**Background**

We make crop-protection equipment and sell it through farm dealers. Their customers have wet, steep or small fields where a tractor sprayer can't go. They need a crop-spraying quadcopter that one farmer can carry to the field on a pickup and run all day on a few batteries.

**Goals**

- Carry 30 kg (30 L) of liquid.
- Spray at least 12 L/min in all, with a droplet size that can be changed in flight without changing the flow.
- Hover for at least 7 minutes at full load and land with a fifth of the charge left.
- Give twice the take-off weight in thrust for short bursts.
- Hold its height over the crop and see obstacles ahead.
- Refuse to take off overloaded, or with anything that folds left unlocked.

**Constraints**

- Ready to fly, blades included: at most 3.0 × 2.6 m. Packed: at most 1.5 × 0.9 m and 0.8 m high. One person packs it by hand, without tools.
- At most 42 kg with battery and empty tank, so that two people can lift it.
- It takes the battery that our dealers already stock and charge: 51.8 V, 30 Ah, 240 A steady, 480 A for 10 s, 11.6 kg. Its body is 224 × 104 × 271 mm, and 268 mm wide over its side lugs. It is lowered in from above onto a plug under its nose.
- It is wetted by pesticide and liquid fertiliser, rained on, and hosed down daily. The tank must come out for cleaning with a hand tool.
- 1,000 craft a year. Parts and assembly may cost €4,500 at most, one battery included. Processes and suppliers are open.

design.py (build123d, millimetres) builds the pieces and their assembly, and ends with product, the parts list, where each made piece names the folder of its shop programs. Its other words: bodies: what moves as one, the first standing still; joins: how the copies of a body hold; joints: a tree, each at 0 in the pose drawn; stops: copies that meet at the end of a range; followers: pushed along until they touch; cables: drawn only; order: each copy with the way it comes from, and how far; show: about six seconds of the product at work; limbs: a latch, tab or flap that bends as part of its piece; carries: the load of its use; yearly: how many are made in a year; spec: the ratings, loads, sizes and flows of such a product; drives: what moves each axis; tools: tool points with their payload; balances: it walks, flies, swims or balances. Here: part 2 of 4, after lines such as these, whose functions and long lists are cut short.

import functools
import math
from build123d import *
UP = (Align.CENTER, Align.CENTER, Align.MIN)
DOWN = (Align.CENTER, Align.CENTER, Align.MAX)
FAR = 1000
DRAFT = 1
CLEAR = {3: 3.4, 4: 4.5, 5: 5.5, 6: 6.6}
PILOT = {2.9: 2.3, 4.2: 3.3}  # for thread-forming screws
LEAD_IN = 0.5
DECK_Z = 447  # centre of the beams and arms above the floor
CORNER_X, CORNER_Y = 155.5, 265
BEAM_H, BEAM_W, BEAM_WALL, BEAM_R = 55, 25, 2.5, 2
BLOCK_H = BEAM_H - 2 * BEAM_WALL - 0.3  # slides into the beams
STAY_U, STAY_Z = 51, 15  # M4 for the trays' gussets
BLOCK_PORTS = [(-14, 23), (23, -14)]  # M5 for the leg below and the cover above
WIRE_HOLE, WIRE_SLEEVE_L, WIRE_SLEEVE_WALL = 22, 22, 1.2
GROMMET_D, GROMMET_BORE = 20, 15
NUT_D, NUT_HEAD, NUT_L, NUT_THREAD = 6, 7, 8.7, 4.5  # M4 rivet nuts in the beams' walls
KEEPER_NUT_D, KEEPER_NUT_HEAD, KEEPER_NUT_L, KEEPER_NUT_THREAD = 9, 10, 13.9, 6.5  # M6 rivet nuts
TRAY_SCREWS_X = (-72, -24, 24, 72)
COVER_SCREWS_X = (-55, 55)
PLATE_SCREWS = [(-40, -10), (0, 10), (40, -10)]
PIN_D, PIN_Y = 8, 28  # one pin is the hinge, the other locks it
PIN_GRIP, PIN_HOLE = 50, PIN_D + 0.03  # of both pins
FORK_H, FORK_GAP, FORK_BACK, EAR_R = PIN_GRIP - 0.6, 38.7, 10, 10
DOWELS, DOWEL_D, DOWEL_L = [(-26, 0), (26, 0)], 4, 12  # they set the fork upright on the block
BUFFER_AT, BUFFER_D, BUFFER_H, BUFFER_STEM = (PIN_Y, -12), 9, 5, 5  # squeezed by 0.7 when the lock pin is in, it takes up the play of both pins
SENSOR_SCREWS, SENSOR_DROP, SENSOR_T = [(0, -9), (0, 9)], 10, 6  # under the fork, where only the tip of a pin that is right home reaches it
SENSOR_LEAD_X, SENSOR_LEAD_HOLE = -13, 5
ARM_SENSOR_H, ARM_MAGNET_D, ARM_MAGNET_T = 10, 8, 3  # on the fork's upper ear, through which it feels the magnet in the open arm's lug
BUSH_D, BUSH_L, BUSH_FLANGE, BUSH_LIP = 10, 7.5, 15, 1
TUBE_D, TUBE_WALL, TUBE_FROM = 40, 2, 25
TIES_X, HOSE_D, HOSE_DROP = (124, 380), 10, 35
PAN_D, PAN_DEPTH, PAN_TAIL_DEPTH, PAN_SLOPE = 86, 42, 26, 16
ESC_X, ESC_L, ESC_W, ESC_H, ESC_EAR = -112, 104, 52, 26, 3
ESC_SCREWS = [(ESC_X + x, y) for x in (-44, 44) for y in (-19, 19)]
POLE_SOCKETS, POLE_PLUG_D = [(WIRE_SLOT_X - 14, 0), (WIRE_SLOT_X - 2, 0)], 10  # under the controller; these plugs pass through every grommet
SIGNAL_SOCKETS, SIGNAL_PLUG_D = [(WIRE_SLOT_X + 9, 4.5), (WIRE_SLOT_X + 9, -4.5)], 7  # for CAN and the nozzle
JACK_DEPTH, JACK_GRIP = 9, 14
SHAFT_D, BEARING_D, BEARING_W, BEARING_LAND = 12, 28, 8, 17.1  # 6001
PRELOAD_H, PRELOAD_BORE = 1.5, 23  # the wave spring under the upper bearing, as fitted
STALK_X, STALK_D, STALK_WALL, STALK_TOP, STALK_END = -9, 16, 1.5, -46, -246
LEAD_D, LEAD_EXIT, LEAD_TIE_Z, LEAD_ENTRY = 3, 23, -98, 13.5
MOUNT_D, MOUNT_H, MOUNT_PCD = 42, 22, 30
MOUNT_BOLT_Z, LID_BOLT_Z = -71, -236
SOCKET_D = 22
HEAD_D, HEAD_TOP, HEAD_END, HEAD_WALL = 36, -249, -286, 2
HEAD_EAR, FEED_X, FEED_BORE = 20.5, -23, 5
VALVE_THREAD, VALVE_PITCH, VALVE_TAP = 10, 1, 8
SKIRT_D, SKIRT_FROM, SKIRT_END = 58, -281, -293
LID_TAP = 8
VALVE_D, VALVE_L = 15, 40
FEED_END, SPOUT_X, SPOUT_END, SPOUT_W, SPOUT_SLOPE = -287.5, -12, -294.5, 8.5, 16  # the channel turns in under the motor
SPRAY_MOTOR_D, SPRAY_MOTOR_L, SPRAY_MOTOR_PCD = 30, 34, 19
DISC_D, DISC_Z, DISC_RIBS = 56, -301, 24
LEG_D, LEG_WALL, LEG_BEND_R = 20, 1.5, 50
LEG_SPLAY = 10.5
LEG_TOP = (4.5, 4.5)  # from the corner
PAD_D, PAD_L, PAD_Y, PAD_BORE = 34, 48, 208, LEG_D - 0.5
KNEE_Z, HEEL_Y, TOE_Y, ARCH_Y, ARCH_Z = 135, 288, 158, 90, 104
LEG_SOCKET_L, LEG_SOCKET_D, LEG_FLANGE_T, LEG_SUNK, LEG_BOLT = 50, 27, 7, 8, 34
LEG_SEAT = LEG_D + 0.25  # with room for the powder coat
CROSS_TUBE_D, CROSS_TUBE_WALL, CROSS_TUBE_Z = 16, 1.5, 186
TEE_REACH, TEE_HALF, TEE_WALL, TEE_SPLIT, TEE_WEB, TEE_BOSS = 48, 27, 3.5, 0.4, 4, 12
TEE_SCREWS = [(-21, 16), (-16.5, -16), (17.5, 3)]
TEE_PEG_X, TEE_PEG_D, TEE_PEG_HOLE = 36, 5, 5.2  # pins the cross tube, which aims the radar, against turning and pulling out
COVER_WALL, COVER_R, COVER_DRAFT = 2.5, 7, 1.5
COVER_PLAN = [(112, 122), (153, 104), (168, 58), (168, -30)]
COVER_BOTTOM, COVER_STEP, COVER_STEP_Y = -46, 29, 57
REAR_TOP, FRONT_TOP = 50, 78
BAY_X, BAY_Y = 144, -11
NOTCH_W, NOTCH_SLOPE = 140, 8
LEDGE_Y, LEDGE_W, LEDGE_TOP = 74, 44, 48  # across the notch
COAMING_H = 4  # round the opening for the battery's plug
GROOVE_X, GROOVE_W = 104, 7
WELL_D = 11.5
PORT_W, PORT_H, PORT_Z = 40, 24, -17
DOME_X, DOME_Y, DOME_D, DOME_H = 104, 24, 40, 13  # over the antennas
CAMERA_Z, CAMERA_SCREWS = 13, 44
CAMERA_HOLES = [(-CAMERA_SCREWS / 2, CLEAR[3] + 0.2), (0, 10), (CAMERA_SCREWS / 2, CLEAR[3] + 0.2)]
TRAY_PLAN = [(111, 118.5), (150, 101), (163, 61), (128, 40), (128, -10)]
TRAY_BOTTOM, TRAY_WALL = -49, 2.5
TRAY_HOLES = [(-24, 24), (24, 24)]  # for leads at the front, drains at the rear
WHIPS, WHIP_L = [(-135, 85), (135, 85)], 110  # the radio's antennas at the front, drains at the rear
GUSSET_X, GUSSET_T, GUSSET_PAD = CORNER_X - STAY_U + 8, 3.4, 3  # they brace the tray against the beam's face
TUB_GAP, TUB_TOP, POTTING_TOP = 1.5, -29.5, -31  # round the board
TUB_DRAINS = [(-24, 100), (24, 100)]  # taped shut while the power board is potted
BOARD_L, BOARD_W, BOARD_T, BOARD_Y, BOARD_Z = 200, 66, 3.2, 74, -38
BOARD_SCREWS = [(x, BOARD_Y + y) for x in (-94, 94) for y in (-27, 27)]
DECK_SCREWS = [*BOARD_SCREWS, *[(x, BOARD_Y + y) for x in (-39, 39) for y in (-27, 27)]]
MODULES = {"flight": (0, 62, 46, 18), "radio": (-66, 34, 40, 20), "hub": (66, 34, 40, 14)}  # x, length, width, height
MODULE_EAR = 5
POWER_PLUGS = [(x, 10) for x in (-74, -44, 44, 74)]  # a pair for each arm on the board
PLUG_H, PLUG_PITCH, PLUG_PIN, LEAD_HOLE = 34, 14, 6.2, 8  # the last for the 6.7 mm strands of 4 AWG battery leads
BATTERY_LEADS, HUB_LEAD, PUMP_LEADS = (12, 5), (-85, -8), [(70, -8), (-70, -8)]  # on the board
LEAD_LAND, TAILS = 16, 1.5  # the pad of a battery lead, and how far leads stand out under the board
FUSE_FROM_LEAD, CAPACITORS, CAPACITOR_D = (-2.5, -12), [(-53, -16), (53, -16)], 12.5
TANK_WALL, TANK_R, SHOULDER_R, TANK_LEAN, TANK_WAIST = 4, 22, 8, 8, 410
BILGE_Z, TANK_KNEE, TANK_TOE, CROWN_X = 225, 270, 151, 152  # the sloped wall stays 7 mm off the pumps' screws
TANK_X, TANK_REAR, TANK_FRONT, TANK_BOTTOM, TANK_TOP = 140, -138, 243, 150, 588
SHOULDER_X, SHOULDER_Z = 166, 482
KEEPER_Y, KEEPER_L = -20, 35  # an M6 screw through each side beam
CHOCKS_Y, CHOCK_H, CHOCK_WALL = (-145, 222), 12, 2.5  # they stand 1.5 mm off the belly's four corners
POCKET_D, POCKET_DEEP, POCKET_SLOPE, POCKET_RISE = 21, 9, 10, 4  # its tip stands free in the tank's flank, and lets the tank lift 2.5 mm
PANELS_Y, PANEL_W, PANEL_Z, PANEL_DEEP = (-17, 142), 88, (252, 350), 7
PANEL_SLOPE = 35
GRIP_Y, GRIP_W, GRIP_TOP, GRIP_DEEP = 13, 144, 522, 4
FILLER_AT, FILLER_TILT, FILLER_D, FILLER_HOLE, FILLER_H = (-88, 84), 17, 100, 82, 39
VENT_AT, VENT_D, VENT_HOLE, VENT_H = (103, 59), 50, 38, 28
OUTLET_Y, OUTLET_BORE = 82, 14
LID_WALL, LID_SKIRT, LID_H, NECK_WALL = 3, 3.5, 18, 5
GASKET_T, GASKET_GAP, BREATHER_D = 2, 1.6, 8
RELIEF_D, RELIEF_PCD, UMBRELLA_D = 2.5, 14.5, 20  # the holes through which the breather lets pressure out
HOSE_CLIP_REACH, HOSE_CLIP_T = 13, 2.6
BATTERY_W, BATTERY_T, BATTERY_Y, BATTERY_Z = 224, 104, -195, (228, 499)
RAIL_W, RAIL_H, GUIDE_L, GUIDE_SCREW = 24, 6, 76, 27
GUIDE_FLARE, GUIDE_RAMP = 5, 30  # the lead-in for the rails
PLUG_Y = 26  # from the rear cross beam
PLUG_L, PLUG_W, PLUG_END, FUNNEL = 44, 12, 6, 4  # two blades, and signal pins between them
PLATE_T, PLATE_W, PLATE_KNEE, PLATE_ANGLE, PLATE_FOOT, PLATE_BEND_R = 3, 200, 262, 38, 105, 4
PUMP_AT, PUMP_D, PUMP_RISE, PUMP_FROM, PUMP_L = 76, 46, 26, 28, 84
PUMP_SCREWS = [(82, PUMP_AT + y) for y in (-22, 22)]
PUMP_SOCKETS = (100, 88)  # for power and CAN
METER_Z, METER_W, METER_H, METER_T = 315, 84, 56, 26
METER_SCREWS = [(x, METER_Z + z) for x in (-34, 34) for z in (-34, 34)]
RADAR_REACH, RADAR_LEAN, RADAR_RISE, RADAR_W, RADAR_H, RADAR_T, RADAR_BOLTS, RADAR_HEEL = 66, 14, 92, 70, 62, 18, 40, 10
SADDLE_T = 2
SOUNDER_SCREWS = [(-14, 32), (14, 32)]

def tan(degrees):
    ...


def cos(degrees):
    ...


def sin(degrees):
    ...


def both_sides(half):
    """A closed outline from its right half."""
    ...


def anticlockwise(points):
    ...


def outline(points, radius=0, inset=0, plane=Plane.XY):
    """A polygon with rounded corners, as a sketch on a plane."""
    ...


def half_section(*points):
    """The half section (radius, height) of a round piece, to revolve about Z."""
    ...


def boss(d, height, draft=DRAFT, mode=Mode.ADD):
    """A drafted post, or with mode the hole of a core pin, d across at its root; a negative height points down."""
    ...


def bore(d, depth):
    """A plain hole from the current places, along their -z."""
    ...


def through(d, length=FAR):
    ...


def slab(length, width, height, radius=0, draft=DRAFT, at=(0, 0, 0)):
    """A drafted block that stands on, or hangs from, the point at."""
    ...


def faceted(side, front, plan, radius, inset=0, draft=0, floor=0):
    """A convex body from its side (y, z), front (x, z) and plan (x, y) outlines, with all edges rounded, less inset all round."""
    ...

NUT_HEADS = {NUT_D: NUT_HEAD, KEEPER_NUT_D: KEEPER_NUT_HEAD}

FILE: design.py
# ---------------------------------------------------------------- spray head, about the stalk's axis

def make_stalk_mount():
    top = -PAN_DEPTH
    length = PAN_DEPTH + MOUNT_BOLT_Z - 7
    with BuildPart() as mount:
        with Locations((0, 0, top)):
            boss(MOUNT_D, -MOUNT_H, -DRAFT)
        with Locations((0, 0, top - 2.5)):
            boss(MOUNT_D - 5, -MOUNT_H, -DRAFT, Mode.SUBTRACT)
        with Locations((0, 0, top)):
            boss(SOCKET_D + 1, length)
            with PolarLocations(MOUNT_PCD / 2, 2, 90):
                boss(10, -14)
                boss(PILOT[4.2] + 0.2, -12, 0.5, Mode.SUBTRACT)
        with Locations((0, 0, STALK_TOP)):
            boss(STALK_D + 0.1, length, -0.5, Mode.SUBTRACT)
        with Locations(Plane((0, 0, MOUNT_BOLT_Z), z_dir=(0, 1, 0))):
            through(CLEAR[3])
    return mount.part


def make_stalk():
    with BuildPart() as stalk:
        with BuildSketch(Plane.XY.offset(STALK_END)):
            Circle(STALK_D / 2)
            Circle(STALK_D / 2 - STALK_WALL, mode=Mode.SUBTRACT)
        extrude(amount=STALK_TOP - STALK_END)
        with Locations(*[Plane((0, 0, z), z_dir=(0, 1, 0)) for z in (MOUNT_BOLT_Z, LID_BOLT_Z)]):
            through(CLEAR[3])
    return stalk.part


def make_head_lid():
    with BuildPart() as lid:
        with Locations((0, 0, HEAD_TOP)):
            Cylinder(HEAD_D / 2 - 1.3, STALK_END - HEAD_TOP, align=UP)
            with PolarLocations(HEAD_EAR - 3, 2, 90):
                Box(14, 8, STALK_END - HEAD_TOP, align=UP)
            boss(SOCKET_D + 0.6, LID_BOLT_Z + 7 - HEAD_TOP)
            with PolarLocations(HEAD_EAR, 2, 90):
                through(CLEAR[3], 10)
        with BuildSketch(Plane((LEAD_ENTRY + 5, 0, HEAD_TOP))):
            SlotCenterToCenter(10, LEAD_D + 0.3)  # the motor's lead is laid in from the side
        extrude(amount=STALK_END - HEAD_TOP, mode=Mode.SUBTRACT)
        with Locations((0, 0, STALK_END)):
            boss(STALK_D + 0.1, 30, -0.5, Mode.SUBTRACT)
        with Locations(Plane((0, 0, LID_BOLT_Z), z_dir=(0, 1, 0))):
            through(CLEAR[3])
    return lid.part


SPOUT = Plane((FEED_X, 0, FEED_END), z_dir=(cos(SPOUT_SLOPE), 0, -sin(SPOUT_SLOPE)))  # from the channel's foot toward the disc's well


def head_casting():
    """A cup for the motor, over a skirt; the channel beside it is cored under the valve's thread."""
    r, skirt, height = HEAD_D / 2, SKIRT_D / 2, HEAD_TOP - SKIRT_END
    waist, floor = r + (HEAD_TOP - SKIRT_FROM) * tan(DRAFT), HEAD_END + HEAD_WALL
    with BuildPart() as housing:
        revolve(half_section((0, HEAD_TOP), (r, HEAD_TOP), (waist, SKIRT_FROM), (skirt - 0.1, SKIRT_END + 2), (skirt, SKIRT_END), (0, SKIRT_END)))
        with Locations((0, 0, SKIRT_END)):
            with PolarLocations(HEAD_EAR, 2, 90):
                boss(8, height)
        with Locations((FEED_X, 0, SKIRT_END)):
            boss(VALVE_THREAD + 5.5, height)
        add(slab(3, 8, 2, draft=0, at=(skirt - 1.4, 0, SKIRT_END)))  # the gate's land
        revolve(half_section((0, HEAD_END), (skirt - 8.5, HEAD_END), (skirt - 1.8, SKIRT_END + 0.7), (skirt - 1.7, SKIRT_END), (0, SKIRT_END)), mode=Mode.SUBTRACT)
        length = SPOUT_X - FEED_X + SPOUT_W / 2
        add(slab(length, SPOUT_W, SPOUT_END - HEAD_END, 2, at=(SPOUT_X - length / 2, 0, HEAD_END)))
        with Locations((0, 0, HEAD_TOP)):
            boss(HEAD_D - 2 * HEAD_WALL, floor - HEAD_TOP, mode=Mode.SUBTRACT)
        with Locations((FEED_X, 0, HEAD_TOP)):
            boss(VALVE_THREAD - VALVE_PITCH - 0.3, FEED_END - 1 - HEAD_TOP, mode=Mode.SUBTRACT)
        with Locations((0, 0, HEAD_END)):
            through(8, 2 * HEAD_WALL)
            with PolarLocations(SPRAY_MOTOR_PCD / 2, 2, 90):
                through(CLEAR[3], 2 * HEAD_WALL)
    return housing.part


def make_head_housing():
    """The motor is screwed to its floor, which the liquid and the rotor's wash cool; it is dip-painted inside and out."""
    with BuildPart() as housing:
        add(head_casting())
        with Locations(SPOUT):
            Cylinder(FEED_BORE / 2, -FEED_X, align=UP, mode=Mode.SUBTRACT)
            Cone(0, FEED_BORE / 2, 0.3 * FEED_BORE, align=DOWN, mode=Mode.SUBTRACT)
        with Locations((0, 0, HEAD_TOP)):
            with Locations((FEED_X, 0)):
                bore(VALVE_THREAD, VALVE_TAP)
                bore(VALVE_THREAD - VALVE_PITCH, VALVE_TAP + 2 * VALVE_PITCH)
            with PolarLocations(HEAD_EAR, 2, 90):
                bore(3, LID_TAP)
    return housing.part


def make_spray_disc():
    r = DISC_D / 2
    with BuildPart() as disc:
        revolve(half_section((0, DISC_Z), (r - 3, DISC_Z), (r, DISC_Z + 1.5), (r, DISC_Z + 2.5), (r - 3, DISC_Z + 1.8), (5, DISC_Z + 1.8), (4.8, DISC_Z + 5), (0, DISC_Z + 5)))
        with Locations((0, 0, DISC_Z + 1)):
            with PolarLocations(r - 8, DISC_RIBS):
                Box(12, 1.2, 3, align=UP)
        with BuildSketch(Plane.XY.offset(DISC_Z)):
            Circle(2.1)
            with Locations((1.6, 0)):
                Rectangle(2, 5, align=(Align.MIN, Align.CENTER), mode=Mode.SUBTRACT)  # the shaft's flat
        extrude(amount=5, mode=Mode.SUBTRACT)
    return disc.part


# ---------------------------------------------------------------- landing gear

LEG_HEAD = Vector(CORNER_X + LEG_TOP[0], CORNER_Y + LEG_TOP[1], DECK_Z - BLOCK_H / 2)
KNEE_Y = LEG_HEAD.Y + (LEG_HEAD.Z - KNEE_Z) * tan(LEG_SPLAY)  # the legs spread as much lengthwise as sideways


def on_leg(y, z):
    """A point in the plane of the right landing tube."""
    return Vector(LEG_HEAD.X + (LEG_HEAD.Z - z) * tan(LEG_SPLAY), y, z)


LEG_WAY = (on_leg(KNEE_Y, KNEE_Z) - LEG_HEAD).normalized()
LEG_LEAN = math.degrees(math.acos(-LEG_WAY.Z))
SOCKET_WAY = Vector(sin(LEG_LEAN), 0, -cos(LEG_LEAN))  # in the socket's own coordinates
TEE_AT = LEG_HEAD + LEG_WAY * ((CROSS_TUBE_Z - LEG_HEAD.Z) / LEG_WAY.Z)
TEE_ANGLE = math.degrees(math.asin(LEG_WAY.X))
CROSS_TUBE_L = 2 * round(TEE_AT.X - 16)
CROSS_TUBE_PEGS = [Plane((s * (TEE_AT.X - TEE_PEG_X), 0, 0), z_dir=(0, cos(LEG_SPLAY), sin(LEG_SPLAY))) for s in (-1, 1)]


def leg_corners():
    half = [LEG_HEAD + LEG_WAY * LEG_SUNK, on_leg(KNEE_Y, KNEE_Z), on_leg(HEEL_Y, PAD_D / 2), on_leg(TOE_Y, PAD_D / 2), on_leg(ARCH_Y, ARCH_Z)]
    return [*half, *[Vector(p.X, -p.Y, p.Z) for p in reversed(half)]]


def leg_bolts():
    """Where the sockets' bolts cross the landing tube."""
    across = Vector(0, 0, 1).cross(LEG_WAY).normalized()
    at = LEG_HEAD + LEG_WAY * LEG_BOLT
    return [Plane((at.X, s * at.Y, at.Z), z_dir=(across.X, s * across.Y, 0)) for s in (1, -1)]


def make_landing_tube():
    corners = leg_corners()
    with BuildPart() as tube:
        with BuildLine() as path:
            FilletPolyline(*corners, radius=LEG_BEND_R)
        with BuildSketch(Plane(corners[0], z_dir=LEG_WAY)):
            Circle(LEG_D / 2)
            Circle(LEG_D / 2 - LEG_WALL, mode=Mode.SUBTRACT)
        sweep(path=path.line)
        with Locations(*leg_bolts()):
            through(CLEAR[4], 2 * LEG_D)
    return tube.part


SOCKET_PORT = math.dist(*BLOCK_PORTS) / 2
LEG_FLANGE_TIP = SOCKET_PORT + 6.2


def leg_socket_casting():
    """The flange lies under z = 0, and the sleeve leans toward +X."""
    along = Plane((0, 0, 0), z_dir=SOCKET_WAY)
    with BuildPart() as socket:
        with Locations(along.offset(-6)):
            boss(LEG_SOCKET_D + 2, LEG_SOCKET_L + 6)
        with BuildSketch(along.offset(-12)):
            SlotCenterToCenter(2 * SOCKET_PORT, 14, rotation=90 - math.degrees(math.atan2(along.x_dir.Y, along.x_dir.dot(Vector(cos(LEG_LEAN), 0, sin(LEG_LEAN))))))
        flange = extrude(amount=24, taper=2, mode=Mode.PRIVATE)
        add(flange & Box(FAR, 2 * LEG_FLANGE_TIP, LEG_FLANGE_T, align=DOWN, mode=Mode.PRIVATE))
        split(bisect_by=Plane.XY, keep=Keep.BOTTOM)
        with Locations(along.offset(LEG_SOCKET_L)):
            boss(LEG_D - 0.3, LEG_SUNK - LEG_SOCKET_L + 0.5, 1.4, Mode.SUBTRACT)
            boss(LEG_D - 1.4, -LEG_SOCKET_L - 6, 1.4, Mode.SUBTRACT)
    return socket.part


def make_leg_socket():
    with BuildPart() as socket:
        add(leg_socket_casting())
        with Locations(Plane(SOCKET_WAY * LEG_SOCKET_L, z_dir=SOCKET_WAY)):
            CounterSinkHole(LEG_SEAT / 2, LEG_SEAT / 2 + 1, LEG_SOCKET_L - LEG_SUNK, 90)
        with Locations((0, SOCKET_PORT), (0, -SOCKET_PORT)):
            through(CLEAR[5])
        with Locations(Plane(SOCKET_WAY * LEG_BOLT, z_dir=(0, 1, 0))):
            through(CLEAR[4])
    return socket.part


def make_skid_pad():
    """A ribbed sleeve along Z."""
    r, half = PAD_D / 2, PAD_L / 2
    with BuildPart() as pad:
        revolve(half_section((PAD_BORE / 2, -half), (r - 5, -half), (r - 2.5, -half + 3), (r - 2.5, half - 3), (r - 5, half), (PAD_BORE / 2, half)))
        with BuildSketch(Plane.XZ):
            with Locations(*[(r - 2, z) for z in (-15, -5, 5, 15)]):
                RectangleRounded(4, 6, 1.2)
        revolve()
    return pad.part


def make_cross_tube():
    with BuildPart() as tube:
        with BuildSketch(Plane.YZ):
            Circle(CROSS_TUBE_D / 2)
            Circle(CROSS_TUBE_D / 2 - CROSS_TUBE_WALL, mode=Mode.SUBTRACT)
        extrude(amount=CROSS_TUBE_L / 2, both=True)
        with Locations((RADAR_BOLTS / 2, 0), (-RADAR_BOLTS / 2, 0)):
            through(CLEAR[4])
        with Locations(*CROSS_TUBE_PEGS):
            through(TEE_PEG_HOLE)
    return tube.part


TEE_LEG = Vector(-sin(TEE_ANGLE), cos(TEE_ANGLE), 0)  # up the leg; the cross tube runs toward -X


def tee_half(way):
    """Half of a split T-clamp, on one side of z = 0."""
    leg, cross = Plane((0, 0, 0), z_dir=TEE_LEG), Plane((0, 0, 0), z_dir=(-1, 0, 0))
    face = Plane.XY.offset(way * TEE_SPLIT)
    with BuildPart() as tee:
        with Locations(leg):
            Cylinder(LEG_D / 2 + TEE_WALL, 2 * TEE_HALF)
        with Locations(cross):
            Cylinder(CROSS_TUBE_D / 2 + TEE_WALL, TEE_REACH, align=UP)
        split(bisect_by=face, keep=Keep.TOP if way > 0 else Keep.BOTTOM)
        top, low = TEE_LEG * (TEE_HALF - 1), TEE_LEG * (1 - TEE_HALF)
        web = [(top.X - 12, top.Y - 2), (-TEE_REACH + 6, 9), (-TEE_REACH + 6, -9), (low.X - 14, low.Y - 2), (low.X + 8, low.Y + 2), (23, -4), (21, 11), (top.X + 8, top.Y + 1)]
        extrude(outline(web, 2, plane=face), way * TEE_WEB)
        if way < 0:
            with Locations(*[(x, y, -TEE_SPLIT) for x, y in TEE_SCREWS]):
                boss(9, -TEE_BOSS)
        with Locations(leg):
            through(LEG_D)
        with Locations(cross):
            Cylinder(CROSS_TUBE_D / 2, FAR, align=UP, mode=Mode.SUBTRACT)
        if way < 0:
            with Locations((-TEE_PEG_X, 0, -CROSS_TUBE_D / 2 - 0.5)):
                boss(TEE_PEG_D, CROSS_TUBE_WALL + 2)
        with Locations(*[(x, y, way * TEE_SPLIT) for x, y in TEE_SCREWS]):
            through(CLEAR[4]) if way > 0 else boss(PILOT[4.2] + 0.1, -TEE_BOSS, 0.5, Mode.SUBTRACT)
    return tee.part


def make_tee_front():
    return tee_half(1)


def make_tee_back():
    return tee_half(-1)


# ---------------------------------------------------------------- covers and trays

COVER_PORTS = [(s * (CORNER_X + BLOCK_PORTS[0][0]), BLOCK_PORTS[0][1]) for s in (-1, 1)]


def cover_face(z):
    """How far out the cover's end face lies at that height."""
    return COVER_PLAN[0][1] - (z - COVER_BOTTOM) * tan(COVER_DRAFT)


@functools.cache
def cover_body(front, inset=0):
    """The outside of a cover, or with inset what lies so far inside it; it runs on below the rim."""
    top, end, floor = (FRONT_TOP if front else REAR_TOP), COVER_PLAN[0][1], COVER_BOTTOM - 20
    side = [(-60, floor), (end + 10, floor), (end + 10, top - 24), (end - 22, top), (-60, top)]
    across = both_sides([(180, floor), (180, top - 26), (152, top)])
    grow = 20 * tan(COVER_DRAFT)
    plan = both_sides([(x + grow, y + math.copysign(grow, y)) for x, y in COVER_PLAN])
    with BuildPart() as body:
        add(faceted(side, across, plan, COVER_R, inset, COVER_DRAFT, floor))
        add(slab(2 * (BAY_X + inset), 100 + 2 * inset, 200, 4 + inset, -DRAFT, (0, BAY_Y - 50 - 2, floor)), mode=Mode.SUBTRACT)
        if front:
            with Locations(*[(s * DOME_X, DOME_Y, top - 5) for s in (-1, 1)]):
                boss(DOME_D - 2 * inset, DOME_H + 5 - inset, 12)
            for x in COVER_SCREWS_X:  # recesses for the screws, open toward the tank
                add(slab(WELL_D + 2 * inset, 3 * WELL_D + 2 * inset, 100, 5 + inset, -DRAFT, (x, -WELL_D, BEAM_H / 2 + COVER_WALL - inset)), mode=Mode.SUBTRACT)
        else:
            floor_z = COVER_STEP + COVER_WALL - inset
            notch = outline(both_sides([(NOTCH_W / 2 + inset - 4, floor_z), (NOTCH_W / 2 + inset + 2 * NOTCH_SLOPE, floor_z + 50)]), 3 + inset, plane=Plane.XZ)
            ledge = slab(2 * NOTCH_W, LEDGE_W - 2 * inset, 10 - LEDGE_TOP, draft=-10, at=(0, LEDGE_Y, LEDGE_TOP - inset))
            add(extrude(notch, FAR, both=True, mode=Mode.PRIVATE) - ledge, mode=Mode.SUBTRACT)
        with Locations(*[(x, y, BLOCK_H / 2 + COVER_WALL - inset) for x, y in COVER_PORTS]):
            boss(WELL_D + 2 * inset, 100, -DRAFT, Mode.SUBTRACT)
    return body.part


def cover_step():
    """What the skirt leaves free for the frame and the forks."""
    with BuildPart() as step:
        extrude(outline([(-100, COVER_BOTTOM - 30), (COVER_STEP_Y + 2, COVER_BOTTOM - 30), (COVER_STEP_Y, COVER_STEP), (-100, COVER_STEP)], plane=Plane.YZ), FAR, both=True)
        with Locations(*[(x, y, COVER_STEP + 1) for x, y in COVER_PORTS]):
            bore(WELL_D + 2 * COVER_WALL + 1, 10)
        with Locations(*[(x, -WELL_D, BEAM_H / 2) for x in COVER_SCREWS_X]):
            Box(WELL_D + 2 * COVER_WALL + 1, 3 * WELL_D + 2 * COVER_WALL + 1, 10, align=UP, mode=Mode.SUBTRACT)
    return step.part


def cover_shell(front):
    with BuildPart() as cover:
        add(cover_body(front))
        add(cover_body(front, COVER_WALL), mode=Mode.SUBTRACT)
        split(bisect_by=Plane.XY.offset(COVER_BOTTOM), keep=Keep.TOP)
        add(cover_step(), mode=Mode.SUBTRACT)
        face = Plane((0, cover_face(0), 0), x_dir=(-1, 0, 0), z_dir=(0, cos(COVER_DRAFT), sin(COVER_DRAFT)))
        with BuildSketch(face):
            with Locations((GROOVE_X, 0), (-GROOVE_X, 0)):
                Rectangle(GROOVE_W, 200)
        extrude(amount=0.8, both=True, mode=Mode.SUBTRACT)
        with Locations(*COVER_PORTS):
            through(CLEAR[5])
        if not front:
            with Locations(*[(x, 0, COVER_STEP) for x in COVER_SCREWS_X]):
                boss(12, BEAM_H / 2 - COVER_STEP)
        with Locations(*[(x, 0) for x in COVER_SCREWS_X]):
            through(CLEAR[4])
    return cover.part


def end_plane(z):
    """On the cover's end face at that height, looking outward."""
    return Plane((0, cover_face(z), z), x_dir=(-1, 0, 0), z_dir=(0, cos(COVER_DRAFT), sin(COVER_DRAFT)))


def make_rear_cover():
    with BuildPart() as cover:
        add(cover_shell(False))
        with BuildSketch(end_plane(PORT_Z).offset(-COVER_WALL - 0.5)):
            RectangleRounded(PORT_W - 6, PORT_H - 6, 2)
        extrude(amount=2 * COVER_WALL, dir=(0, 1, 0), mode=Mode.SUBTRACT)
        length, width = PLUG_L + 2 * FUNNEL, PLUG_W + 2 * FUNNEL
        add(slab(length + 2 * COVER_WALL, width + 2 * COVER_WALL, COAMING_H, 2 + COVER_WALL, 2, (0, PLUG_Y, COVER_STEP + COVER_WALL)))
        add(slab(length, width, COVER_WALL + COAMING_H, 2, -2, (0, PLUG_Y, COVER_STEP)), mode=Mode.SUBTRACT)  # for the battery's plug
    return cover.part


def make_front_cover():
    with BuildPart() as cover:
        add(cover_shell(True))
        for x, d in CAMERA_HOLES:
            with Locations(Plane((x, cover_face(CAMERA_Z), CAMERA_Z), z_dir=(0, 1, 0))):
                through(d, 2 * COVER_WALL + 2)
    return cover.part


def tray_body(inset=0):
    rim = -BEAM_H / 2
    with BuildPart() as body:
        extrude(outline(both_sides(TRAY_PLAN), 8, inset, Plane.XY.offset(rim)), TRAY_BOTTOM + inset - rim, taper=COVER_DRAFT)
        with Locations(*[(x, 0, rim - TRAY_WALL + inset) for x in TRAY_SCREWS_X]):
            boss(10.5 + 2 * inset, -30, -DRAFT, Mode.SUBTRACT)
    return body.part


def tub_room(top, inset=0):
    """What lies inside the wall round the board, up to that height."""
    floor, grow = TRAY_BOTTOM + TRAY_WALL, 2 * (TUB_GAP - inset)
    return slab(BOARD_L + grow, BOARD_W + grow, top - floor, 4 - inset, DRAFT if inset else -DRAFT, (0, BOARD_Y, floor))


def tray_gusset():
    """A web from the front wall up to a pad, which is screwed to the beam's face."""
    floor, face, top = TRAY_BOTTOM + TRAY_WALL, BEAM_W / 2, STAY_Z + 8
    end, thick = TRAY_PLAN[0][1] - TRAY_WALL / 2 - 1, GUSSET_PAD + (STAY_Z - floor) * tan(0.5)
    with BuildPart() as gusset:
        add(slab(GUSSET_T, end - face, top - floor, draft=0.5, at=(GUSSET_X, (end + face) / 2, floor)))
        extrude(outline([(face + 6, top), (end - 6, TUB_TOP), (end + 1, TUB_TOP), (end + 1, top)], plane=Plane.YZ), FAR, mode=Mode.SUBTRACT)
        add(slab(16 + GUSSET_T, thick + 0.7, top - floor, draft=0.5, at=(CORNER_X - STAY_U, face + (thick - 0.7) / 2, floor)))
        Box(FAR, BEAM_W, BEAM_H, mode=Mode.SUBTRACT)
        with Locations(Plane((CORNER_X - STAY_U, face, STAY_Z), z_dir=(0, 1, 0))):
            through(CLEAR[4], 10)
    return gusset.part


@functools.cache
def make_tray():
    floor = TRAY_BOTTOM + TRAY_WALL
    with BuildPart() as tray:
        add(tray_body())
        add(tray_body(TRAY_WALL), mode=Mode.SUBTRACT)
        add(tub_room(TUB_TOP, -TRAY_WALL) - tub_room(TUB_TOP))
        for x in (-48, 0, 48):
            add(slab(2, 122, 4, at=(x, 53.5, floor)))
        add([tray_gusset(), mirror(tray_gusset(), Plane.YZ, mode=Mode.PRIVATE)])
        with Locations(*[(x, y, floor) for x, y in DECK_SCREWS]):
            boss(7, BOARD_Z - floor)
        with Locations(*[(x, y, BOARD_Z) for x, y in DECK_SCREWS]):
            boss(PILOT[2.9] + 0.1, floor - BOARD_Z - 0.5, 0.5, Mode.SUBTRACT)
        with Locations(*[(x, 0) for x in TRAY_SCREWS_X]):
            through(CLEAR[4])
        for holes, d in ((TRAY_HOLES, GROMMET_D), (WHIPS, CLEAR[6]), (TUB_DRAINS, 3)):
            with Locations(*[(x, y, floor) for x, y in holes]):
                bore(d, TRAY_WALL)
    return tray.part


POLES_AT = [(x + s * PLUG_PITCH / 2, y) for x, y in POWER_PLUGS for s in (-1, 1)]
FUSES = [(x + FUSE_FROM_LEAD[0], y + FUSE_FROM_LEAD[1]) for x, y in (HUB_LEAD, *PUMP_LEADS)]


def make_power_board():
    with BuildPart() as board:
        with BuildSketch():
            RectangleRounded(BOARD_L, BOARD_W, 3)
            with Locations(*[(x, y - BOARD_Y) for x, y in BOARD_SCREWS]):
                Circle(1.6, mode=Mode.SUBTRACT)
            with Locations(*POLES_AT):
                Circle(PLUG_PIN / 2, mode=Mode.SUBTRACT)
            with Locations(*[(s * BATTERY_LEADS[0], BATTERY_LEADS[1]) for s in (-1, 1)]):
                Circle(LEAD_HOLE / 2, mode=Mode.SUBTRACT)
        extrude(amount=BOARD_T)
    return board.part


def make_potting():
    """It drowns the board, its solder joints and the feet of its sockets and leads; their room is left free in plain shapes."""
    with BuildPart() as resin:
        add(tub_room(POTTING_TOP))
        add(make_tray(), mode=Mode.SUBTRACT)
        with Locations(*[(x, y, BOARD_Z) for x, y in DECK_SCREWS]):
            bore(CLEAR[3], BEAM_H)
        with Locations((0, BOARD_Y, BOARD_Z)):
            add(slab(BOARD_L, BOARD_W, BOARD_T, 3, 0), mode=Mode.SUBTRACT)
            with Locations(*POLES_AT):
                add(make_power_plug().moved(Pos(0, 0, BOARD_T)), mode=Mode.SUBTRACT)
            with Locations(*[(x, y, -TAILS) for x, y in CAPACITORS]):
                Cylinder(CAPACITOR_D / 2, PLUG_H, align=UP, mode=Mode.SUBTRACT)
            with Locations((0, BATTERY_LEADS[1], -TAILS)):
                Box(2 * BATTERY_LEADS[0] + LEAD_LAND, LEAD_LAND, PLUG_H, align=UP, mode=Mode.SUBTRACT)
            with Locations(*[(x, y, -TAILS) for x, y in (HUB_LEAD, *PUMP_LEADS)]):
                Box(8.5, 4, PLUG_H, align=UP, mode=Mode.SUBTRACT)
            with Locations(*[(x, y, BOARD_T) for x, y in FUSES]):
                Box(4, 12, 3, align=UP, mode=Mode.SUBTRACT)
        with Locations(*[(x, y, BOARD_Z + BOARD_T) for x, y in BOARD_SCREWS]):
            Cylinder(3, 2.6, align=UP, mode=Mode.SUBTRACT)
    return resin.part


def module_screws(name):
    x, _, width, _ = MODULES[name]
    return [(x, s * (width / 2 + MODULE_EAR)) for s in (-1, 1)]


def make_avionics_deck():
    with BuildPart() as deck:
        with BuildSketch():
            RectangleRounded(BOARD_L, BOARD_W, 4)
            with Locations(*[(x, y - BOARD_Y) for x, y in DECK_SCREWS]):
                Circle(CLEAR[3] / 2, mode=Mode.SUBTRACT)
            with Locations(*[at for name in MODULES for at in module_screws(name)]):
                Circle(1.5, mode=Mode.SUBTRACT)
        extrude(amount=PLATE_T)
    return deck.part


# ---------------------------------------------------------------- tank

def keeper_pocket(inset):
    with BuildPart() as pocket:
        with Locations((0, 0, -POCKET_DEEP - inset)):
            boss(POCKET_D + 2 * inset * tan(45 - POCKET_SLOPE / 2), POCKET_DEEP + inset + 1, -POCKET_SLOPE)
        fillet(pocket.edges().group_by(Axis.Z)[0], 1 + inset)
    return pocket.part


@functools.cache
def tank_body(inset=0):
    """A belly that hangs between the beams and a head whose shoulders lie on them."""
    flank = lambda z: TANK_X - (TANK_WAIST - z) * tan(TANK_LEAN)
    belly = faceted([(TANK_REAR, 540), (TANK_REAR, 184), (-76, TANK_BOTTOM + 8), (40, TANK_BOTTOM), (TANK_TOE, TANK_BOTTOM), (TANK_FRONT, TANK_KNEE), (TANK_FRONT, 515), (TANK_FRONT - 20, 540)],
                    both_sides([(44, TANK_BOTTOM - 2), (flank(BILGE_Z), BILGE_Z), (TANK_X, TANK_WAIST), (TANK_X, 542)]),
                    both_sides([(TANK_X + 2, TANK_REAR), (TANK_X + 2, 200), (TANK_X - 44, TANK_FRONT + 2)]), TANK_R, inset)
    crown = faceted([(TANK_REAR + 4, 400), (TANK_FRONT + 3, 400), (TANK_FRONT + 3, 528), (210, 562), (152, TANK_TOP), (TANK_REAR + 34, TANK_TOP), (TANK_REAR + 4, 572)],
                    both_sides([(SHOULDER_X, 398), (SHOULDER_X, GRIP_TOP + 12), (CROWN_X, TANK_TOP + 2)]),
                    both_sides([(SHOULDER_X + 2, TANK_REAR + 2), (SHOULDER_X + 2, 152), (TANK_X - 22, TANK_FRONT + 5)]), TANK_R, inset)
    with BuildPart() as head:
        add(crown)
        split(bisect_by=Plane.XY.offset(SHOULDER_Z + inset), keep=Keep.TOP)
        fillet(head.faces().sort_by(Axis.Z)[0].edges(), SHOULDER_R - inset)
    panels = [(flank(sum(PANEL_Z) / 2), y, sum(PANEL_Z) / 2, TANK_LEAN, PANEL_W, PANEL_Z[1] - PANEL_Z[0], PANEL_DEEP) for y in PANELS_Y]
    grip = (SHOULDER_X, GRIP_Y, GRIP_TOP - GRIP_W / 2, 0, GRIP_W, GRIP_W, GRIP_DEEP)
    with BuildPart() as body:
        add(belly)
        add(head.part)
        if inset:  # the wall keeps its thickness round the corner under the shoulders
            leg = inset * (2 - math.sqrt(2))
            haunch = extrude(section(belly, Plane.XY.offset(SHOULDER_Z + inset - leg), mode=Mode.PRIVATE), leg, dir=(0, 0, 1), taper=-45, mode=Mode.PRIVATE)
            add(haunch & extrude(head.faces().sort_by(Axis.Z)[0], leg, mode=Mode.PRIVATE))
        for side in (-1, 1):
            for x, y, z, lean, width, height, deep in (*panels, grip):
                grow = inset * tan(PANEL_SLOPE / 2) - deep / tan(PANEL_SLOPE)
                with BuildSketch(Plane((side * x, y, z), x_dir=(0, 1, 0), z_dir=(side * cos(lean), 0, -sin(lean))).offset(-deep - inset)):
                    RectangleRounded(width + 2 * grow, height + 2 * grow, 22 + grow)
                extrude(amount=deep + inset + 1, taper=PANEL_SLOPE - 90, mode=Mode.SUBTRACT)
            with Locations(Plane((side * TANK_X, KEEPER_Y, DECK_Z + POCKET_RISE), z_dir=(side, 0, 0))):
                add(keeper_pocket(inset), mode=Mode.SUBTRACT)
    return body.part


def make_tank():
    with BuildPart() as tank:
        add(tank_body())
        add(tank_body(TANK_WALL), mode=Mode.SUBTRACT)
        with Locations((*FILLER_AT, TANK_TOP)):
            through(FILLER_HOLE, 4 * TANK_WALL)
        with Locations((*VENT_AT, TANK_TOP)):
            through(VENT_HOLE, 4 * TANK_WALL)
        with Locations((0, OUTLET_Y, TANK_BOTTOM)):
            through(OUTLET_BORE, 4 * TANK_WALL)
    return tank.part


def neck(d, height, tilt):
    """A threaded barrel along Z on a welding flange that lies at tilt to it."""
    foot = Plane(Rot(0, tilt, 0))
    with BuildPart() as part:
        Cylinder(d / 2 + 4, 2 * height)
        with Locations(foot):
            Cone(d / 2 + 26, 0, (d / 2 + 26) * tan(7), align=UP, mode=Mode.INTERSECT)
        with Locations((0, 0, height)):
            Cylinder(d / 2, 2 * height, align=DOWN)
            boss(d - 2 * NECK_WALL, -2 * height, 0.7, Mode.SUBTRACT)
        split(bisect_by=foot, keep=Keep.TOP)
    return part.part


def make_filler_neck():
    return neck(FILLER_D, FILLER_H, FILLER_TILT)


def make_vent_neck():
    return neck(VENT_D, VENT_H, 0)


def screw_cap(d, ribs):
    """z = 0 lies on the gasket over the neck's mouth."""
    with BuildPart() as cap:
        with Locations((0, 0, LID_WALL - LID_H)):
            boss(d + 2 * LID_SKIRT, LID_H, DRAFT)
            fillet(cap.edges().group_by(Axis.Z)[-1], 2.5)
            with PolarLocations(d / 2 + LID_SKIRT, ribs):
                boss(3, LID_H - 3, DRAFT)
        bore(d, LID_H)
    return cap.part


def make_filler_cap():
    return screw_cap(FILLER_D, 24)


def make_vent_cap():
    with BuildPart() as cap:
        add(screw_cap(VENT_D, 12))
        through(BREATHER_D)
        with PolarLocations(RELIEF_PCD / 2, 4):
            through(RELIEF_D)
    return cap.part


def make_battery_guide():
    """A channel for the battery's rail that opens out at the top; z = 0 lies on the beam, and y runs up."""
    reach = CORNER_X - BEAM_W / 2 - BATTERY_W / 2 - 0.5
    top, inner, cheek = BEAM_H / 2, RAIL_W / 2 + 0.25, 3.5
    throat = top - GUIDE_FLARE / tan(GUIDE_RAMP)
    ramp = lambda height: outline([(throat, height), (top + 1, height - GUIDE_FLARE - tan(GUIDE_RAMP)), (top + 1, height + 1), (throat, height + 1)], plane=Plane.YZ)
    with BuildPart() as guide:
        add(slab(RAIL_W / 8, BEAM_H, reach - RAIL_H, draft=0.5))
        extrude(ramp(reach - RAIL_H), FAR, both=True, mode=Mode.SUBTRACT)
        for y in (-top + 1.5, throat - 3):
            add(slab(RAIL_W + 4, 3, reach - RAIL_H, draft=0.5, at=(0, y, 0)))
        for side in (-1, 1):
            wall = [(inner, -top), (inner, throat), (inner + GUIDE_FLARE, top), (inner + GUIDE_FLARE + cheek, top), (inner + cheek, throat - 1), (inner + cheek, -top)]
            extrude(outline([(side * x, y) for x, y in wall]), reach, taper=0.5)
        extrude(ramp(reach), FAR, both=True, mode=Mode.SUBTRACT)
        add(slab(GUIDE_L, BEAM_H, 3, 4, 0.5))
        with Locations((GUIDE_SCREW, 0), (-GUIDE_SCREW, 0)):
            through(CLEAR[4])
    return guide.part

def chock_wedge(inset=0):
    """Its slope faces a corner of the tank, and its ends lead the tank in."""
    back, top, end = -5.5, CHOCK_H, BEAM_H / 2 - 2
    crest = back - CHOCK_WALL - 1
    with BuildPart() as wedge:
        extrude(outline([(back + 0.4, -10), (back, top), (crest, top), (crest - top + 3, 3), (crest - top + 2.8, -10)], inset=inset, plane=Plane.XZ), FAR, both=True)
        extrude(outline(both_sides([(end + 0.4, -10), (end, 3), (end - (top - 2) / tan(GUIDE_RAMP), top + 1)]), inset=inset, plane=Plane.YZ), FAR, both=True, mode=Mode.INTERSECT)
        split(bisect_by=Plane.XY, keep=Keep.TOP)
    return wedge.part


def make_tank_chock():
    """z = 0 lies on the beam, which two lips straddle; x points away from the tank."""
    lip, middle = BEAM_H / 2 + 0.1 + CHOCK_WALL / 2, -5.5
    with BuildPart() as chock:
        add(slab(26, 2 * lip + CHOCK_WALL, 3, at=(middle, 0, 0)))
        for y in (-lip, lip):
            add(slab(26, CHOCK_WALL, -5, at=(middle, y, 0)))
        add(chock_wedge())
        add(chock_wedge(CHOCK_WALL), mode=Mode.SUBTRACT)
        through(CLEAR[4])
    return chock.part


# ---------------------------------------------------------------- pump plate and radar bracket

PLATE_FACE = CORNER_Y - BEAM_W / 2  # its front lies on the cross beam
PLATE_TOP = DECK_Z + 20
PLATE_BEND_Z = PLATE_KNEE - 1
# On the slanted foot's outer face: x across, y down the slope, z away from the tank
PLATE_SLOPE = Plane(Vector(0, PLATE_FACE, PLATE_BEND_Z), x_dir=(1, 0, 0), z_dir=(0, cos(PLATE_ANGLE), -sin(PLATE_ANGLE)))


def bent_strip(points, width, radius=PLATE_BEND_R):
    """Sheet along a line (y, z) of one bend, with its thickness on the inside of the bend."""
    a, b, c = [Vector(*p) for p in points]
    turn = math.copysign(1, (b - a).cross(c - b).Z)
    first, second = [Vector(0, 0, turn).cross(way.normalized()) * PLATE_T for way in (b - a, c - b)]
    inner = b + (first + second) * (PLATE_T ** 2 / (PLATE_T ** 2 + first.dot(second)))
    with BuildPart() as strip:
        with BuildSketch(Plane.YZ) as edge:
            Polygon(*anticlockwise([(p.X, p.Y) for p in (a, b, c, c + second, inner, a + first)]), align=None)
            fillet(edge.vertices().sort_by_distance(inner)[0], radius)
            fillet(edge.vertices().sort_by_distance(b)[0], radius + PLATE_T)
        extrude(amount=width / 2, both=True)
    return strip.part


PLATE_WINDOWS = [(s * 72, METER_Z, 30, 90) for s in (-1, 1)]


def make_pump_plate():
    tip = PLATE_SLOPE.from_local_coords((0, PLATE_FOOT, 0))
    with BuildPart() as plate:
        add(bent_strip([(PLATE_FACE, PLATE_TOP), (PLATE_FACE, PLATE_BEND_Z), (tip.Y, tip.Z)], PLATE_W))
        with Locations(Plane.XZ.offset(-PLATE_FACE)):
            with Locations(*[(x, DECK_Z + z) for x, z in PLATE_SCREWS], *METER_SCREWS):
                through(CLEAR[4], 10)
        with BuildSketch(Plane.XZ.offset(-PLATE_FACE)):
            for x, z, width, height in PLATE_WINDOWS:
                with Locations((x, z)):
                    RectangleRounded(width, height, 8)
        extrude(amount=5, both=True, mode=Mode.SUBTRACT)
        with Locations(PLATE_SLOPE):
            with Locations(*[(s * x, y) for x, y in PUMP_SCREWS for s in (-1, 1)]):
                through(CLEAR[4], 10)
    return plate.part


# On the bracket's upright, looking forward; the origin is on top of the cross tube
RADAR_FACE = Plane(Vector(0, RADAR_REACH, 0), x_dir=(-1, 0, 0), z_dir=(0, cos(RADAR_LEAN), sin(RADAR_LEAN)))
RADAR_SCREWS = [(x, RADAR_RISE - RADAR_H / 2) for x in (-14, 14)]


def make_radar_bracket():
    tip = RADAR_FACE.from_local_coords((0, RADAR_RISE - RADAR_HEEL, 0))
    with BuildPart() as bracket:
        add(bent_strip([(-RADAR_HEEL, 0), (RADAR_REACH, 0), (tip.Y, tip.Z)], RADAR_BOLTS + 16))
        with Locations((RADAR_BOLTS / 2, 0), (-RADAR_BOLTS / 2, 0), *SOUNDER_SCREWS):
            through(CLEAR[4], 10)
        with Locations(RADAR_FACE):
            with Locations(*RADAR_SCREWS):
                through(CLEAR[4], 10)
    return bracket.part


# ---------------------------------------------------------------- standard parts

def screw(d, length, head, high, key, dome=0):
    with BuildPart() as part:
        if dome:
            revolve(half_section((0, -length), (d / 2 - 0.5, -length), (d / 2, 0.5 - length), (d / 2, 0), (head / 2, 0), (head / 2, 0.15 * high), (0.45 * head, 0.42 * high), (0.34 * head, 0.78 * high), (0.2 * head, high), (0, high)))
        else:
            revolve(half_section((0, -length), (d / 2 - 0.5, -length), (d / 2, 0.5 - length), (d / 2, 0), (head / 2, 0), (head / 2, 0.9 * high), (head / 2 - 0.1 * high, high), (0, high)))
        with BuildSketch(Plane.XY.offset(high)):
            RegularPolygon(key / 2, 6, major_radius=False)
        extrude(amount=-0.55 * high, mode=Mode.SUBTRACT)
    return part.part


@functools.cache
def make_cap_screw(d, length):
    """ISO 4762"""
    return screw(d, length, {3: 5.5, 4: 7, 5: 8.5}[d], d, {3: 2.5, 4: 3, 5: 4}[d])


@functools.cache
def make_button_screw(d, length):
    """ISO 7380"""
    return screw(d, length, {3: 5.7, 4: 7.6, 5: 9.5, 6: 10.5}[d], 0.55 * d, {3: 2, 4: 2.5, 5: 3, 6: 4}[d], dome=1)


@functools.cache
def make_tapping_screw(d, length):
    head, high = 1.9 * d, 0.83 * d
    with BuildPart() as part:
        revolve(half_section((0, -length), (0.1 * d, -length), (d / 2, 0.8 * d - length), (d / 2, 0), (head / 2, 0), (head / 2, 0.58 * high), (0.325 * head, high), (0, high)))
        with Locations((0, 0, high)):
            with PolarLocations(0, 2, 0, 180):
                Box(0.55 * head, 0.12 * head, high, mode=Mode.SUBTRACT)
    return part.part


@functools.cache
def make_lock_nut(d):
    """ISO 10511"""
    flats, hexagon, high = {3: (5.5, 2.4, 4), 4: (7, 3.2, 5), 5: (8, 4.7, 6.2), 6: (10, 5.2, 7)}[d]
    with BuildPart() as nut:
        with BuildSketch():
            RegularPolygon(flats / 2, 6, major_radius=False)
        extrude(amount=hexagon)
        Cylinder(0.47 * flats, high, align=UP)
        through(d)
    return nut.part


@functools.cache
def make_washer(bore_d, outside, thick):
    with BuildPart() as washer:
        Cylinder(outside / 2, thick, align=UP)
        through(bore_d)
    return washer.part


@functools.cache
def make_shoulder_screw(length):
    """ISO 7379, 8 mm shoulder and M6; z = 0 is the shoulder's end."""
    r, top = PIN_D / 2, length + 5.5
    with BuildPart() as part:
        revolve(half_section((0, -11), (2.4, -11), (3, -10.4), (3, -2.6), (2.3, -2.6), (2.3, 0), (r - 0.25, 0), (r, 0.25), (r, length), (6.5, length), (6.5, top - 0.5), (6, top), (0, top)))
        with BuildSketch(Plane.XY.offset(top)):
            RegularPolygon(2, 6, major_radius=False)
        extrude(amount=-3.3, mode=Mode.SUBTRACT)
    return part.part


def make_lock_pin():
    """Ball lock pin with a button head; z = 0 is under the head."""
    r, tip = PIN_D / 2 - 0.02, -PIN_GRIP - 8  # its two balls stand 0.75 out under the fork; they are drawn let in
    with BuildPart() as pin:
        revolve(half_section((0, tip), (r - 1, tip), (r, tip + 1), (r, 0), (6, 0), (5, 3), (5, 5), (9, 7), (9, 10), (4, 10), (4, 12.5), (0, 12.5)))
    return pin.part


def make_bush():
    with BuildPart() as bush:
        revolve(half_section((PIN_D / 2 + 0.03, BUSH_LIP), (BUSH_FLANGE / 2, BUSH_LIP), (BUSH_FLANGE / 2, 0), (BUSH_D / 2, 0), (BUSH_D / 2, BUSH_LIP + 0.5 - BUSH_L), (BUSH_D / 2 - 0.3, BUSH_LIP - BUSH_L), (PIN_D / 2 + 0.03, BUSH_LIP - BUSH_L)))
    return bush.part


def rivet_nut(thread, d, length, tapped_for):
    """z = 0 is the beam's face."""
    r, head, neck = d / 2, NUT_HEADS[d] / 2, 0.59 * thread
    with BuildPart() as nut:  # without the collar that setting raises behind the wall
        revolve(half_section((neck, 0), (head, 0), (r, r - head), (r, 0.4 - length), (r - 0.4, -length), (thread / 2, -length), (thread / 2, tapped_for - length), (neck, tapped_for - length)))
    return nut.part


def make_rivet_nut():
    return rivet_nut(4, NUT_D, NUT_L, NUT_THREAD)


def make_keeper_nut():
    return rivet_nut(6, KEEPER_NUT_D, KEEPER_NUT_L, KEEPER_NUT_THREAD)


def make_dowel():
    """ISO 8734"""
    with BuildPart() as dowel:
        Cylinder(DOWEL_D / 2, DOWEL_L)
        chamfer(dowel.edges().filter_by(GeomType.CIRCLE), LEAD_IN)
    return dowel.part


def make_stop_buffer():
    """As high as it is sold; z = 0 lies on the fork."""
    r, stem = BUFFER_D / 2, BUFFER_STEM / 2
    with BuildPart() as buffer:
        revolve(half_section((0, BUFFER_H), (r - 0.5, BUFFER_H), (r, BUFFER_H - 0.5), (r, 0), (stem, 0), (stem, 3 - FORK_BACK), (stem - 0.6, 2 - FORK_BACK), (0, 2 - FORK_BACK)))
    return buffer.part


def make_saddle():
    """About the tube's axis, which runs along X."""
    with BuildPart() as saddle:
        with Locations((0, 0, CROSS_TUBE_D / 2 + SADDLE_T)):
            Cylinder(7, SADDLE_T + 4.5, align=DOWN)
        through(CLEAR[4])
        with Locations(Plane.YZ):
            through(CROSS_TUBE_D)
    return saddle.part


def gasket(d):
    """As thick as it is sold, about the middle of its gap."""
    with BuildPart() as ring:
        Cylinder(d / 2 - 0.2, GASKET_T)
        through(d - 10)
    return ring.part


def make_filler_gasket():
    return gasket(FILLER_D)


def make_vent_gasket():
    return gasket(VENT_D)


def make_bearing_inner():
    return make_washer(SHAFT_D, BEARING_LAND, BEARING_W)


def make_bearing_outer():
    return make_washer(BEARING_LAND + 0.2, BEARING_D, BEARING_W)


def make_bearing_spring():
    return make_washer(PRELOAD_BORE, BEARING_D - 0.5, PRELOAD_H)  # drawn without its waves


def make_grommet():
    """z = 0 lies on the beam's outer face."""
    hole, lip = GROMMET_D / 2, GROMMET_D / 2 + 2.5
    with BuildPart() as grommet:
        revolve(half_section((GROMMET_BORE / 2, 2), (lip, 2), (lip, 0), (hole, 0), (hole, -BEAM_WALL), (lip, -BEAM_WALL), (lip - 1, -BEAM_WALL - 1.5), (GROMMET_BORE / 2, -BEAM_WALL - 1.5)))
    return grommet.part


def make_wire_sleeve():
    with BuildPart() as sleeve:
        add(make_washer(WIRE_HOLE - 2 * WIRE_SLEEVE_WALL, WIRE_HOLE - 0.1, WIRE_SLEEVE_L))
        fillet(sleeve.edges().filter_by(GeomType.CIRCLE), 0.5)
    return sleeve.part


def make_lead_sleeve():
    """z = 0 lies on the fork's ear."""
    r, length = SENSOR_LEAD_HOLE / 2, (FORK_H - FORK_GAP) / 2 + 1.5
    with BuildPart() as sleeve:
        revolve(half_section((1, 1), (r + 1.5, 1), (r + 1.5, 0), (r, 0), (r, 1 - length), (r - 0.5, -length), (1, -length)))
    return sleeve.part


def cable_tie(tube_d, hose_d):
    """Round a tube and the hose or lead that lies against it toward +X."""
    tube, hose, far = tube_d / 2, hose_d / 2, (tube_d + hose_d) / 2
    lean = math.degrees(math.acos((tube - hose) / far))
    with BuildPart() as tie:
        with BuildSketch():
            for grow, mode in ((1.2, Mode.ADD), (0, Mode.SUBTRACT)):
                Circle(tube + grow, mode=mode)
                with Locations((far, 0)):
                    Circle(hose + grow, mode=mode)
                touch = [((tube + grow) * cos(lean), (tube + grow) * sin(lean)), (far + (hose + grow) * cos(lean), (hose + grow) * sin(lean))]
                Polygon(*anticlockwise([*touch, *[(x, -y) for x, y in reversed(touch)]]), align=None, mode=mode)
        extrude(amount=2.4, both=True)
    return tie.part


def make_hose_tie():
    return cable_tie(TUBE_D, HOSE_D)


def make_lead_tie():
    return cable_tie(STALK_D, LEAD_D)


def make_hose_clip():
    """A P-clip; z = 0 lies on the beam, and the hose runs along Y."""
    r = HOSE_D / 2
    with BuildPart() as clip:
        with BuildSketch(Plane.XZ):
            with Locations((-5, 0)):
                Rectangle(HOSE_CLIP_REACH + 5, HOSE_CLIP_T, align=(Align.MIN, Align.MIN))
            with Locations((HOSE_CLIP_REACH, r + 1.2)):
                Circle(r + 1.2)
                Circle(r, mode=Mode.SUBTRACT)
        extrude(amount=5, both=True)
        through(4.4)
    return clip.part


# ---------------------------------------------------------------- bought units

def make_lock_sensor():
    """A flat case whose face, at z = 0, looks up at the lock pin's tip."""
    back = SENSOR_SCREWS[0][1] - 5
    with BuildPart() as sensor:
        add(slab(12, PIN_Y + 6 - back, -SENSOR_T, 2, 0, (0, (PIN_Y + 6 + back) / 2, 0)))
        with Locations(*SENSOR_SCREWS):
            through(CLEAR[3])
    return sensor.part


def make_arm_sensor():
    """A flat case with a hump for its lead; z = 0 lies on the fork."""
    with BuildPart() as sensor:
        add(slab(12, 26, SENSOR_T, 2, 0))
        add(slab(12, 11, ARM_SENSOR_H, 2, 0))
        with Locations(*SENSOR_SCREWS):
            through(CLEAR[3])
    return sensor.part


def make_arm_magnet():
    """z = 0 is its upper face."""
    with BuildPart() as magnet:
        Cylinder(ARM_MAGNET_D / 2, ARM_MAGNET_T, align=DOWN)
    return magnet.part


def jack_nose(d):
    """The keyed end of a plug of that diameter, and the socket that it goes in."""
    with BuildPart() as nose:
        Cylinder(d / 2 - 1, JACK_DEPTH, align=UP)
        with Locations((d / 2 - 1, 0)):
            Box(1.4, 1.5, JACK_DEPTH, align=UP)
    return nose.part


def jack(d):
    """A sealed plug; z = 0 lies on the controller."""
    with BuildPart() as plug:
        add(jack_nose(d))
        chamfer(plug.edges().group_by(Axis.Z)[-1], 0.3)
        revolve(half_section((0, 0), (d / 2, 0), (d / 2, 3 - JACK_GRIP), (d / 2 - 1.5, -JACK_GRIP), (0, -JACK_GRIP)))
    return plug.part


def make_controller_plug():
    return jack(POLE_PLUG_D)


def make_signal_plug():
    return jack(SIGNAL_PLUG_D)


def lead_plug():
    """A unit's sealed socket with its keyed plug, mated, at the current places."""
    Cylinder(SIGNAL_PLUG_D / 2 + 1, 4, align=UP)
    boss(SIGNAL_PLUG_D, JACK_GRIP, 3)


def make_speed_controller():
    """Finned case; z = 0 lies on the motor base."""
    with BuildPart() as case:
        add(slab(ESC_L, ESC_W, ESC_H, 6, 3))
        with Locations((10, 0, ESC_H)):
            with GridLocations(0, 4.6, 1, 8):
                Box(ESC_L - 20, 2.4, 18, mode=Mode.SUBTRACT)
        with Locations(*[(x - ESC_X, y, ESC_EAR) for x, y in ESC_SCREWS]):
            Cylinder(3.4, ESC_H, align=UP, mode=Mode.SUBTRACT)
            through(CLEAR[3])
        for sockets, d in ((POLE_SOCKETS, POLE_PLUG_D), (SIGNAL_SOCKETS, SIGNAL_PLUG_D)):
            with Locations(*[(x - ESC_X, y) for x, y in sockets]):
                add(jack_nose(d), mode=Mode.SUBTRACT)
    return case.part


def make_spray_motor():
    """Sealed can with its windings and driver; z = 0 is its front face, and the shaft points down."""
    with BuildPart() as can:
        Cylinder(SPRAY_MOTOR_D / 2, SPRAY_MOTOR_L, align=UP)
        with Locations((0, 0, 7)):
            Cylinder(7.5, 16, align=UP, mode=Mode.SUBTRACT)
        through(6.1, 16)
        with PolarLocations(SPRAY_MOTOR_PCD / 2, 2, 90):
            through(3, 11)
    return can.part


SPRAY_SEAT = DISC_Z + 5 - HEAD_END - HEAD_WALL


def make_spray_rotor():
    with BuildPart() as rotor:
        revolve(half_section((0, 22.8), (7, 22.8), (7, 7.2), (3, 7.2), (3, SPRAY_SEAT), (2, SPRAY_SEAT), (2, SPRAY_SEAT - 10.5), (0, SPRAY_SEAT - 10.5)))
        with Locations((1.5, 0, SPRAY_SEAT)):
            Box(2, 5, 11, align=(Align.MIN, Align.CENTER, Align.MAX), mode=Mode.SUBTRACT)
    return rotor.part


def make_pump():
    """Along X from the manifold; z = 0 is its axis, and it stands on z = -PUMP_RISE."""
    r, end = PUMP_D / 2, PUMP_FROM + PUMP_L
    with BuildPart() as pump:
        revolve(outline([(PUMP_FROM, 0), (PUMP_FROM, 12), (40, 12), (40, r - 3), (44, r + 1.5), (60, r + 1.5), (60, r), (end - 3, r), (end, r - 3), (end, 0)]), Axis.X)
        with Locations((PUMP_SCREWS[0][0], 0, -PUMP_RISE)):
            Box(20, 56, 7, align=UP)
        with Locations(*[(x, 0, r - 1) for x in PUMP_SOCKETS]):
            lead_plug()
        with Locations((51, 0, r - 2)):
            Cylinder(8, 12, align=UP)
            Cylinder(HOSE_D / 2 - 1, 20, align=UP)
        revolve(outline([(PUMP_FROM, 0), (PUMP_FROM, 8), (45, 8), (45, 20), (56, 20), (56, 3.05), (66, 3.05), (66, 11), (100, 11), (100, 0)]), Axis.X, mode=Mode.SUBTRACT)
        with Locations((51, 0, 15)):
            Cylinder(3, 40, align=UP, mode=Mode.SUBTRACT)
        with Locations(*[(x, y - PUMP_AT, -PUMP_RISE) for x, y in PUMP_SCREWS]):
            through(4, 14)
    return pump.part


def make_impeller():
    with BuildPart() as impeller:
        revolve(outline([(46, 0), (46, 3), (53, 4), (53, 18), (55.5, 18), (55.5, 3), (66.2, 3), (66.2, 10.5), (99.8, 10.5), (99.8, 0)]), Axis.X)
        with BuildSketch(Plane.YZ.offset(46)):
            with PolarLocations(12, 6):
                Rectangle(10, 1.6, rotation=30)
        extrude(amount=7.5)
    return impeller.part


def make_manifold():
    """A tee with a ring nut for each pump; the inlet points along +Y."""
    with BuildPart() as tee:
        revolve(outline(both_sides([(40, 0), (40, 19), (24, 19), (24, 15)])), Axis.X)
        with Locations(Plane.XZ):
            Cylinder(12, 24, align=DOWN)
            with Locations((0, 0, -26)):
                Cylinder(12, 14, align=DOWN)
            Cylinder(10, 40, align=DOWN)
            bore(12, 40)
        revolve(outline(both_sides([(40, 0), (40, 12), (PUMP_FROM, 12), (PUMP_FROM, 10)])), Axis.X, mode=Mode.SUBTRACT)
    return tee.part


METER_PORT_X, METER_PORT_L = 14, 18


def make_flow_meter():
    """z = 0 lies on the pump plate, and the two channels run along Y."""
    with BuildPart() as meter:
        add(slab(METER_W, METER_H, METER_T, 6, 3))
        with Locations((0, METER_H / 4, METER_T)):
            lead_plug()
        with Locations(*[(x, z - METER_Z) for x, z in METER_SCREWS]):
            Box(11, 14, 7, align=UP)
            through(4, 14)
        with Locations(*[Plane((s * METER_PORT_X, 0, METER_T / 2), z_dir=(0, 1, 0)) for s in (-1, 1)]):
            Cylinder(9, METER_H + 22)
            Cylinder(HOSE_D / 2 - 1, METER_H + 2 * METER_PORT_L)
            through(6)
    return meter.part


def make_tank_outlet():
    """An elbow on a welding flange; z = 0 lies under the tank."""
    with BuildPart() as elbow:
        Cylinder(16, 3, align=DOWN)
        Cylinder(10, 37, align=DOWN)
        with Locations(Plane((0, 0, -26), z_dir=(0, -1, 0))):
            Cylinder(8, 34, align=DOWN)
            with Locations((0, 0, -20)):
                Cylinder(12, 14, align=DOWN)
            bore(12, 34)
        bore(OUTLET_BORE, 33)
    return elbow.part


def make_drip_valve():
    """z = 0 is the collar that seals on the spray head."""
    r, nipple, tip = VALVE_D / 2, VALVE_THREAD / 2, 1.5 - VALVE_TAP
    with BuildPart() as valve:
        revolve(half_section((3, tip), (nipple - 0.5, tip), (nipple, tip + 0.5), (nipple, 0), (nipple + 1.1, 0), (nipple + 1.1, 4), (r, 5), (r, 13), (r - 1.5, 14),
                             (r - 1.5, VALVE_L - 10), (r, VALVE_L - 9), (r, VALVE_L), (3, VALVE_L)))
    return valve.part
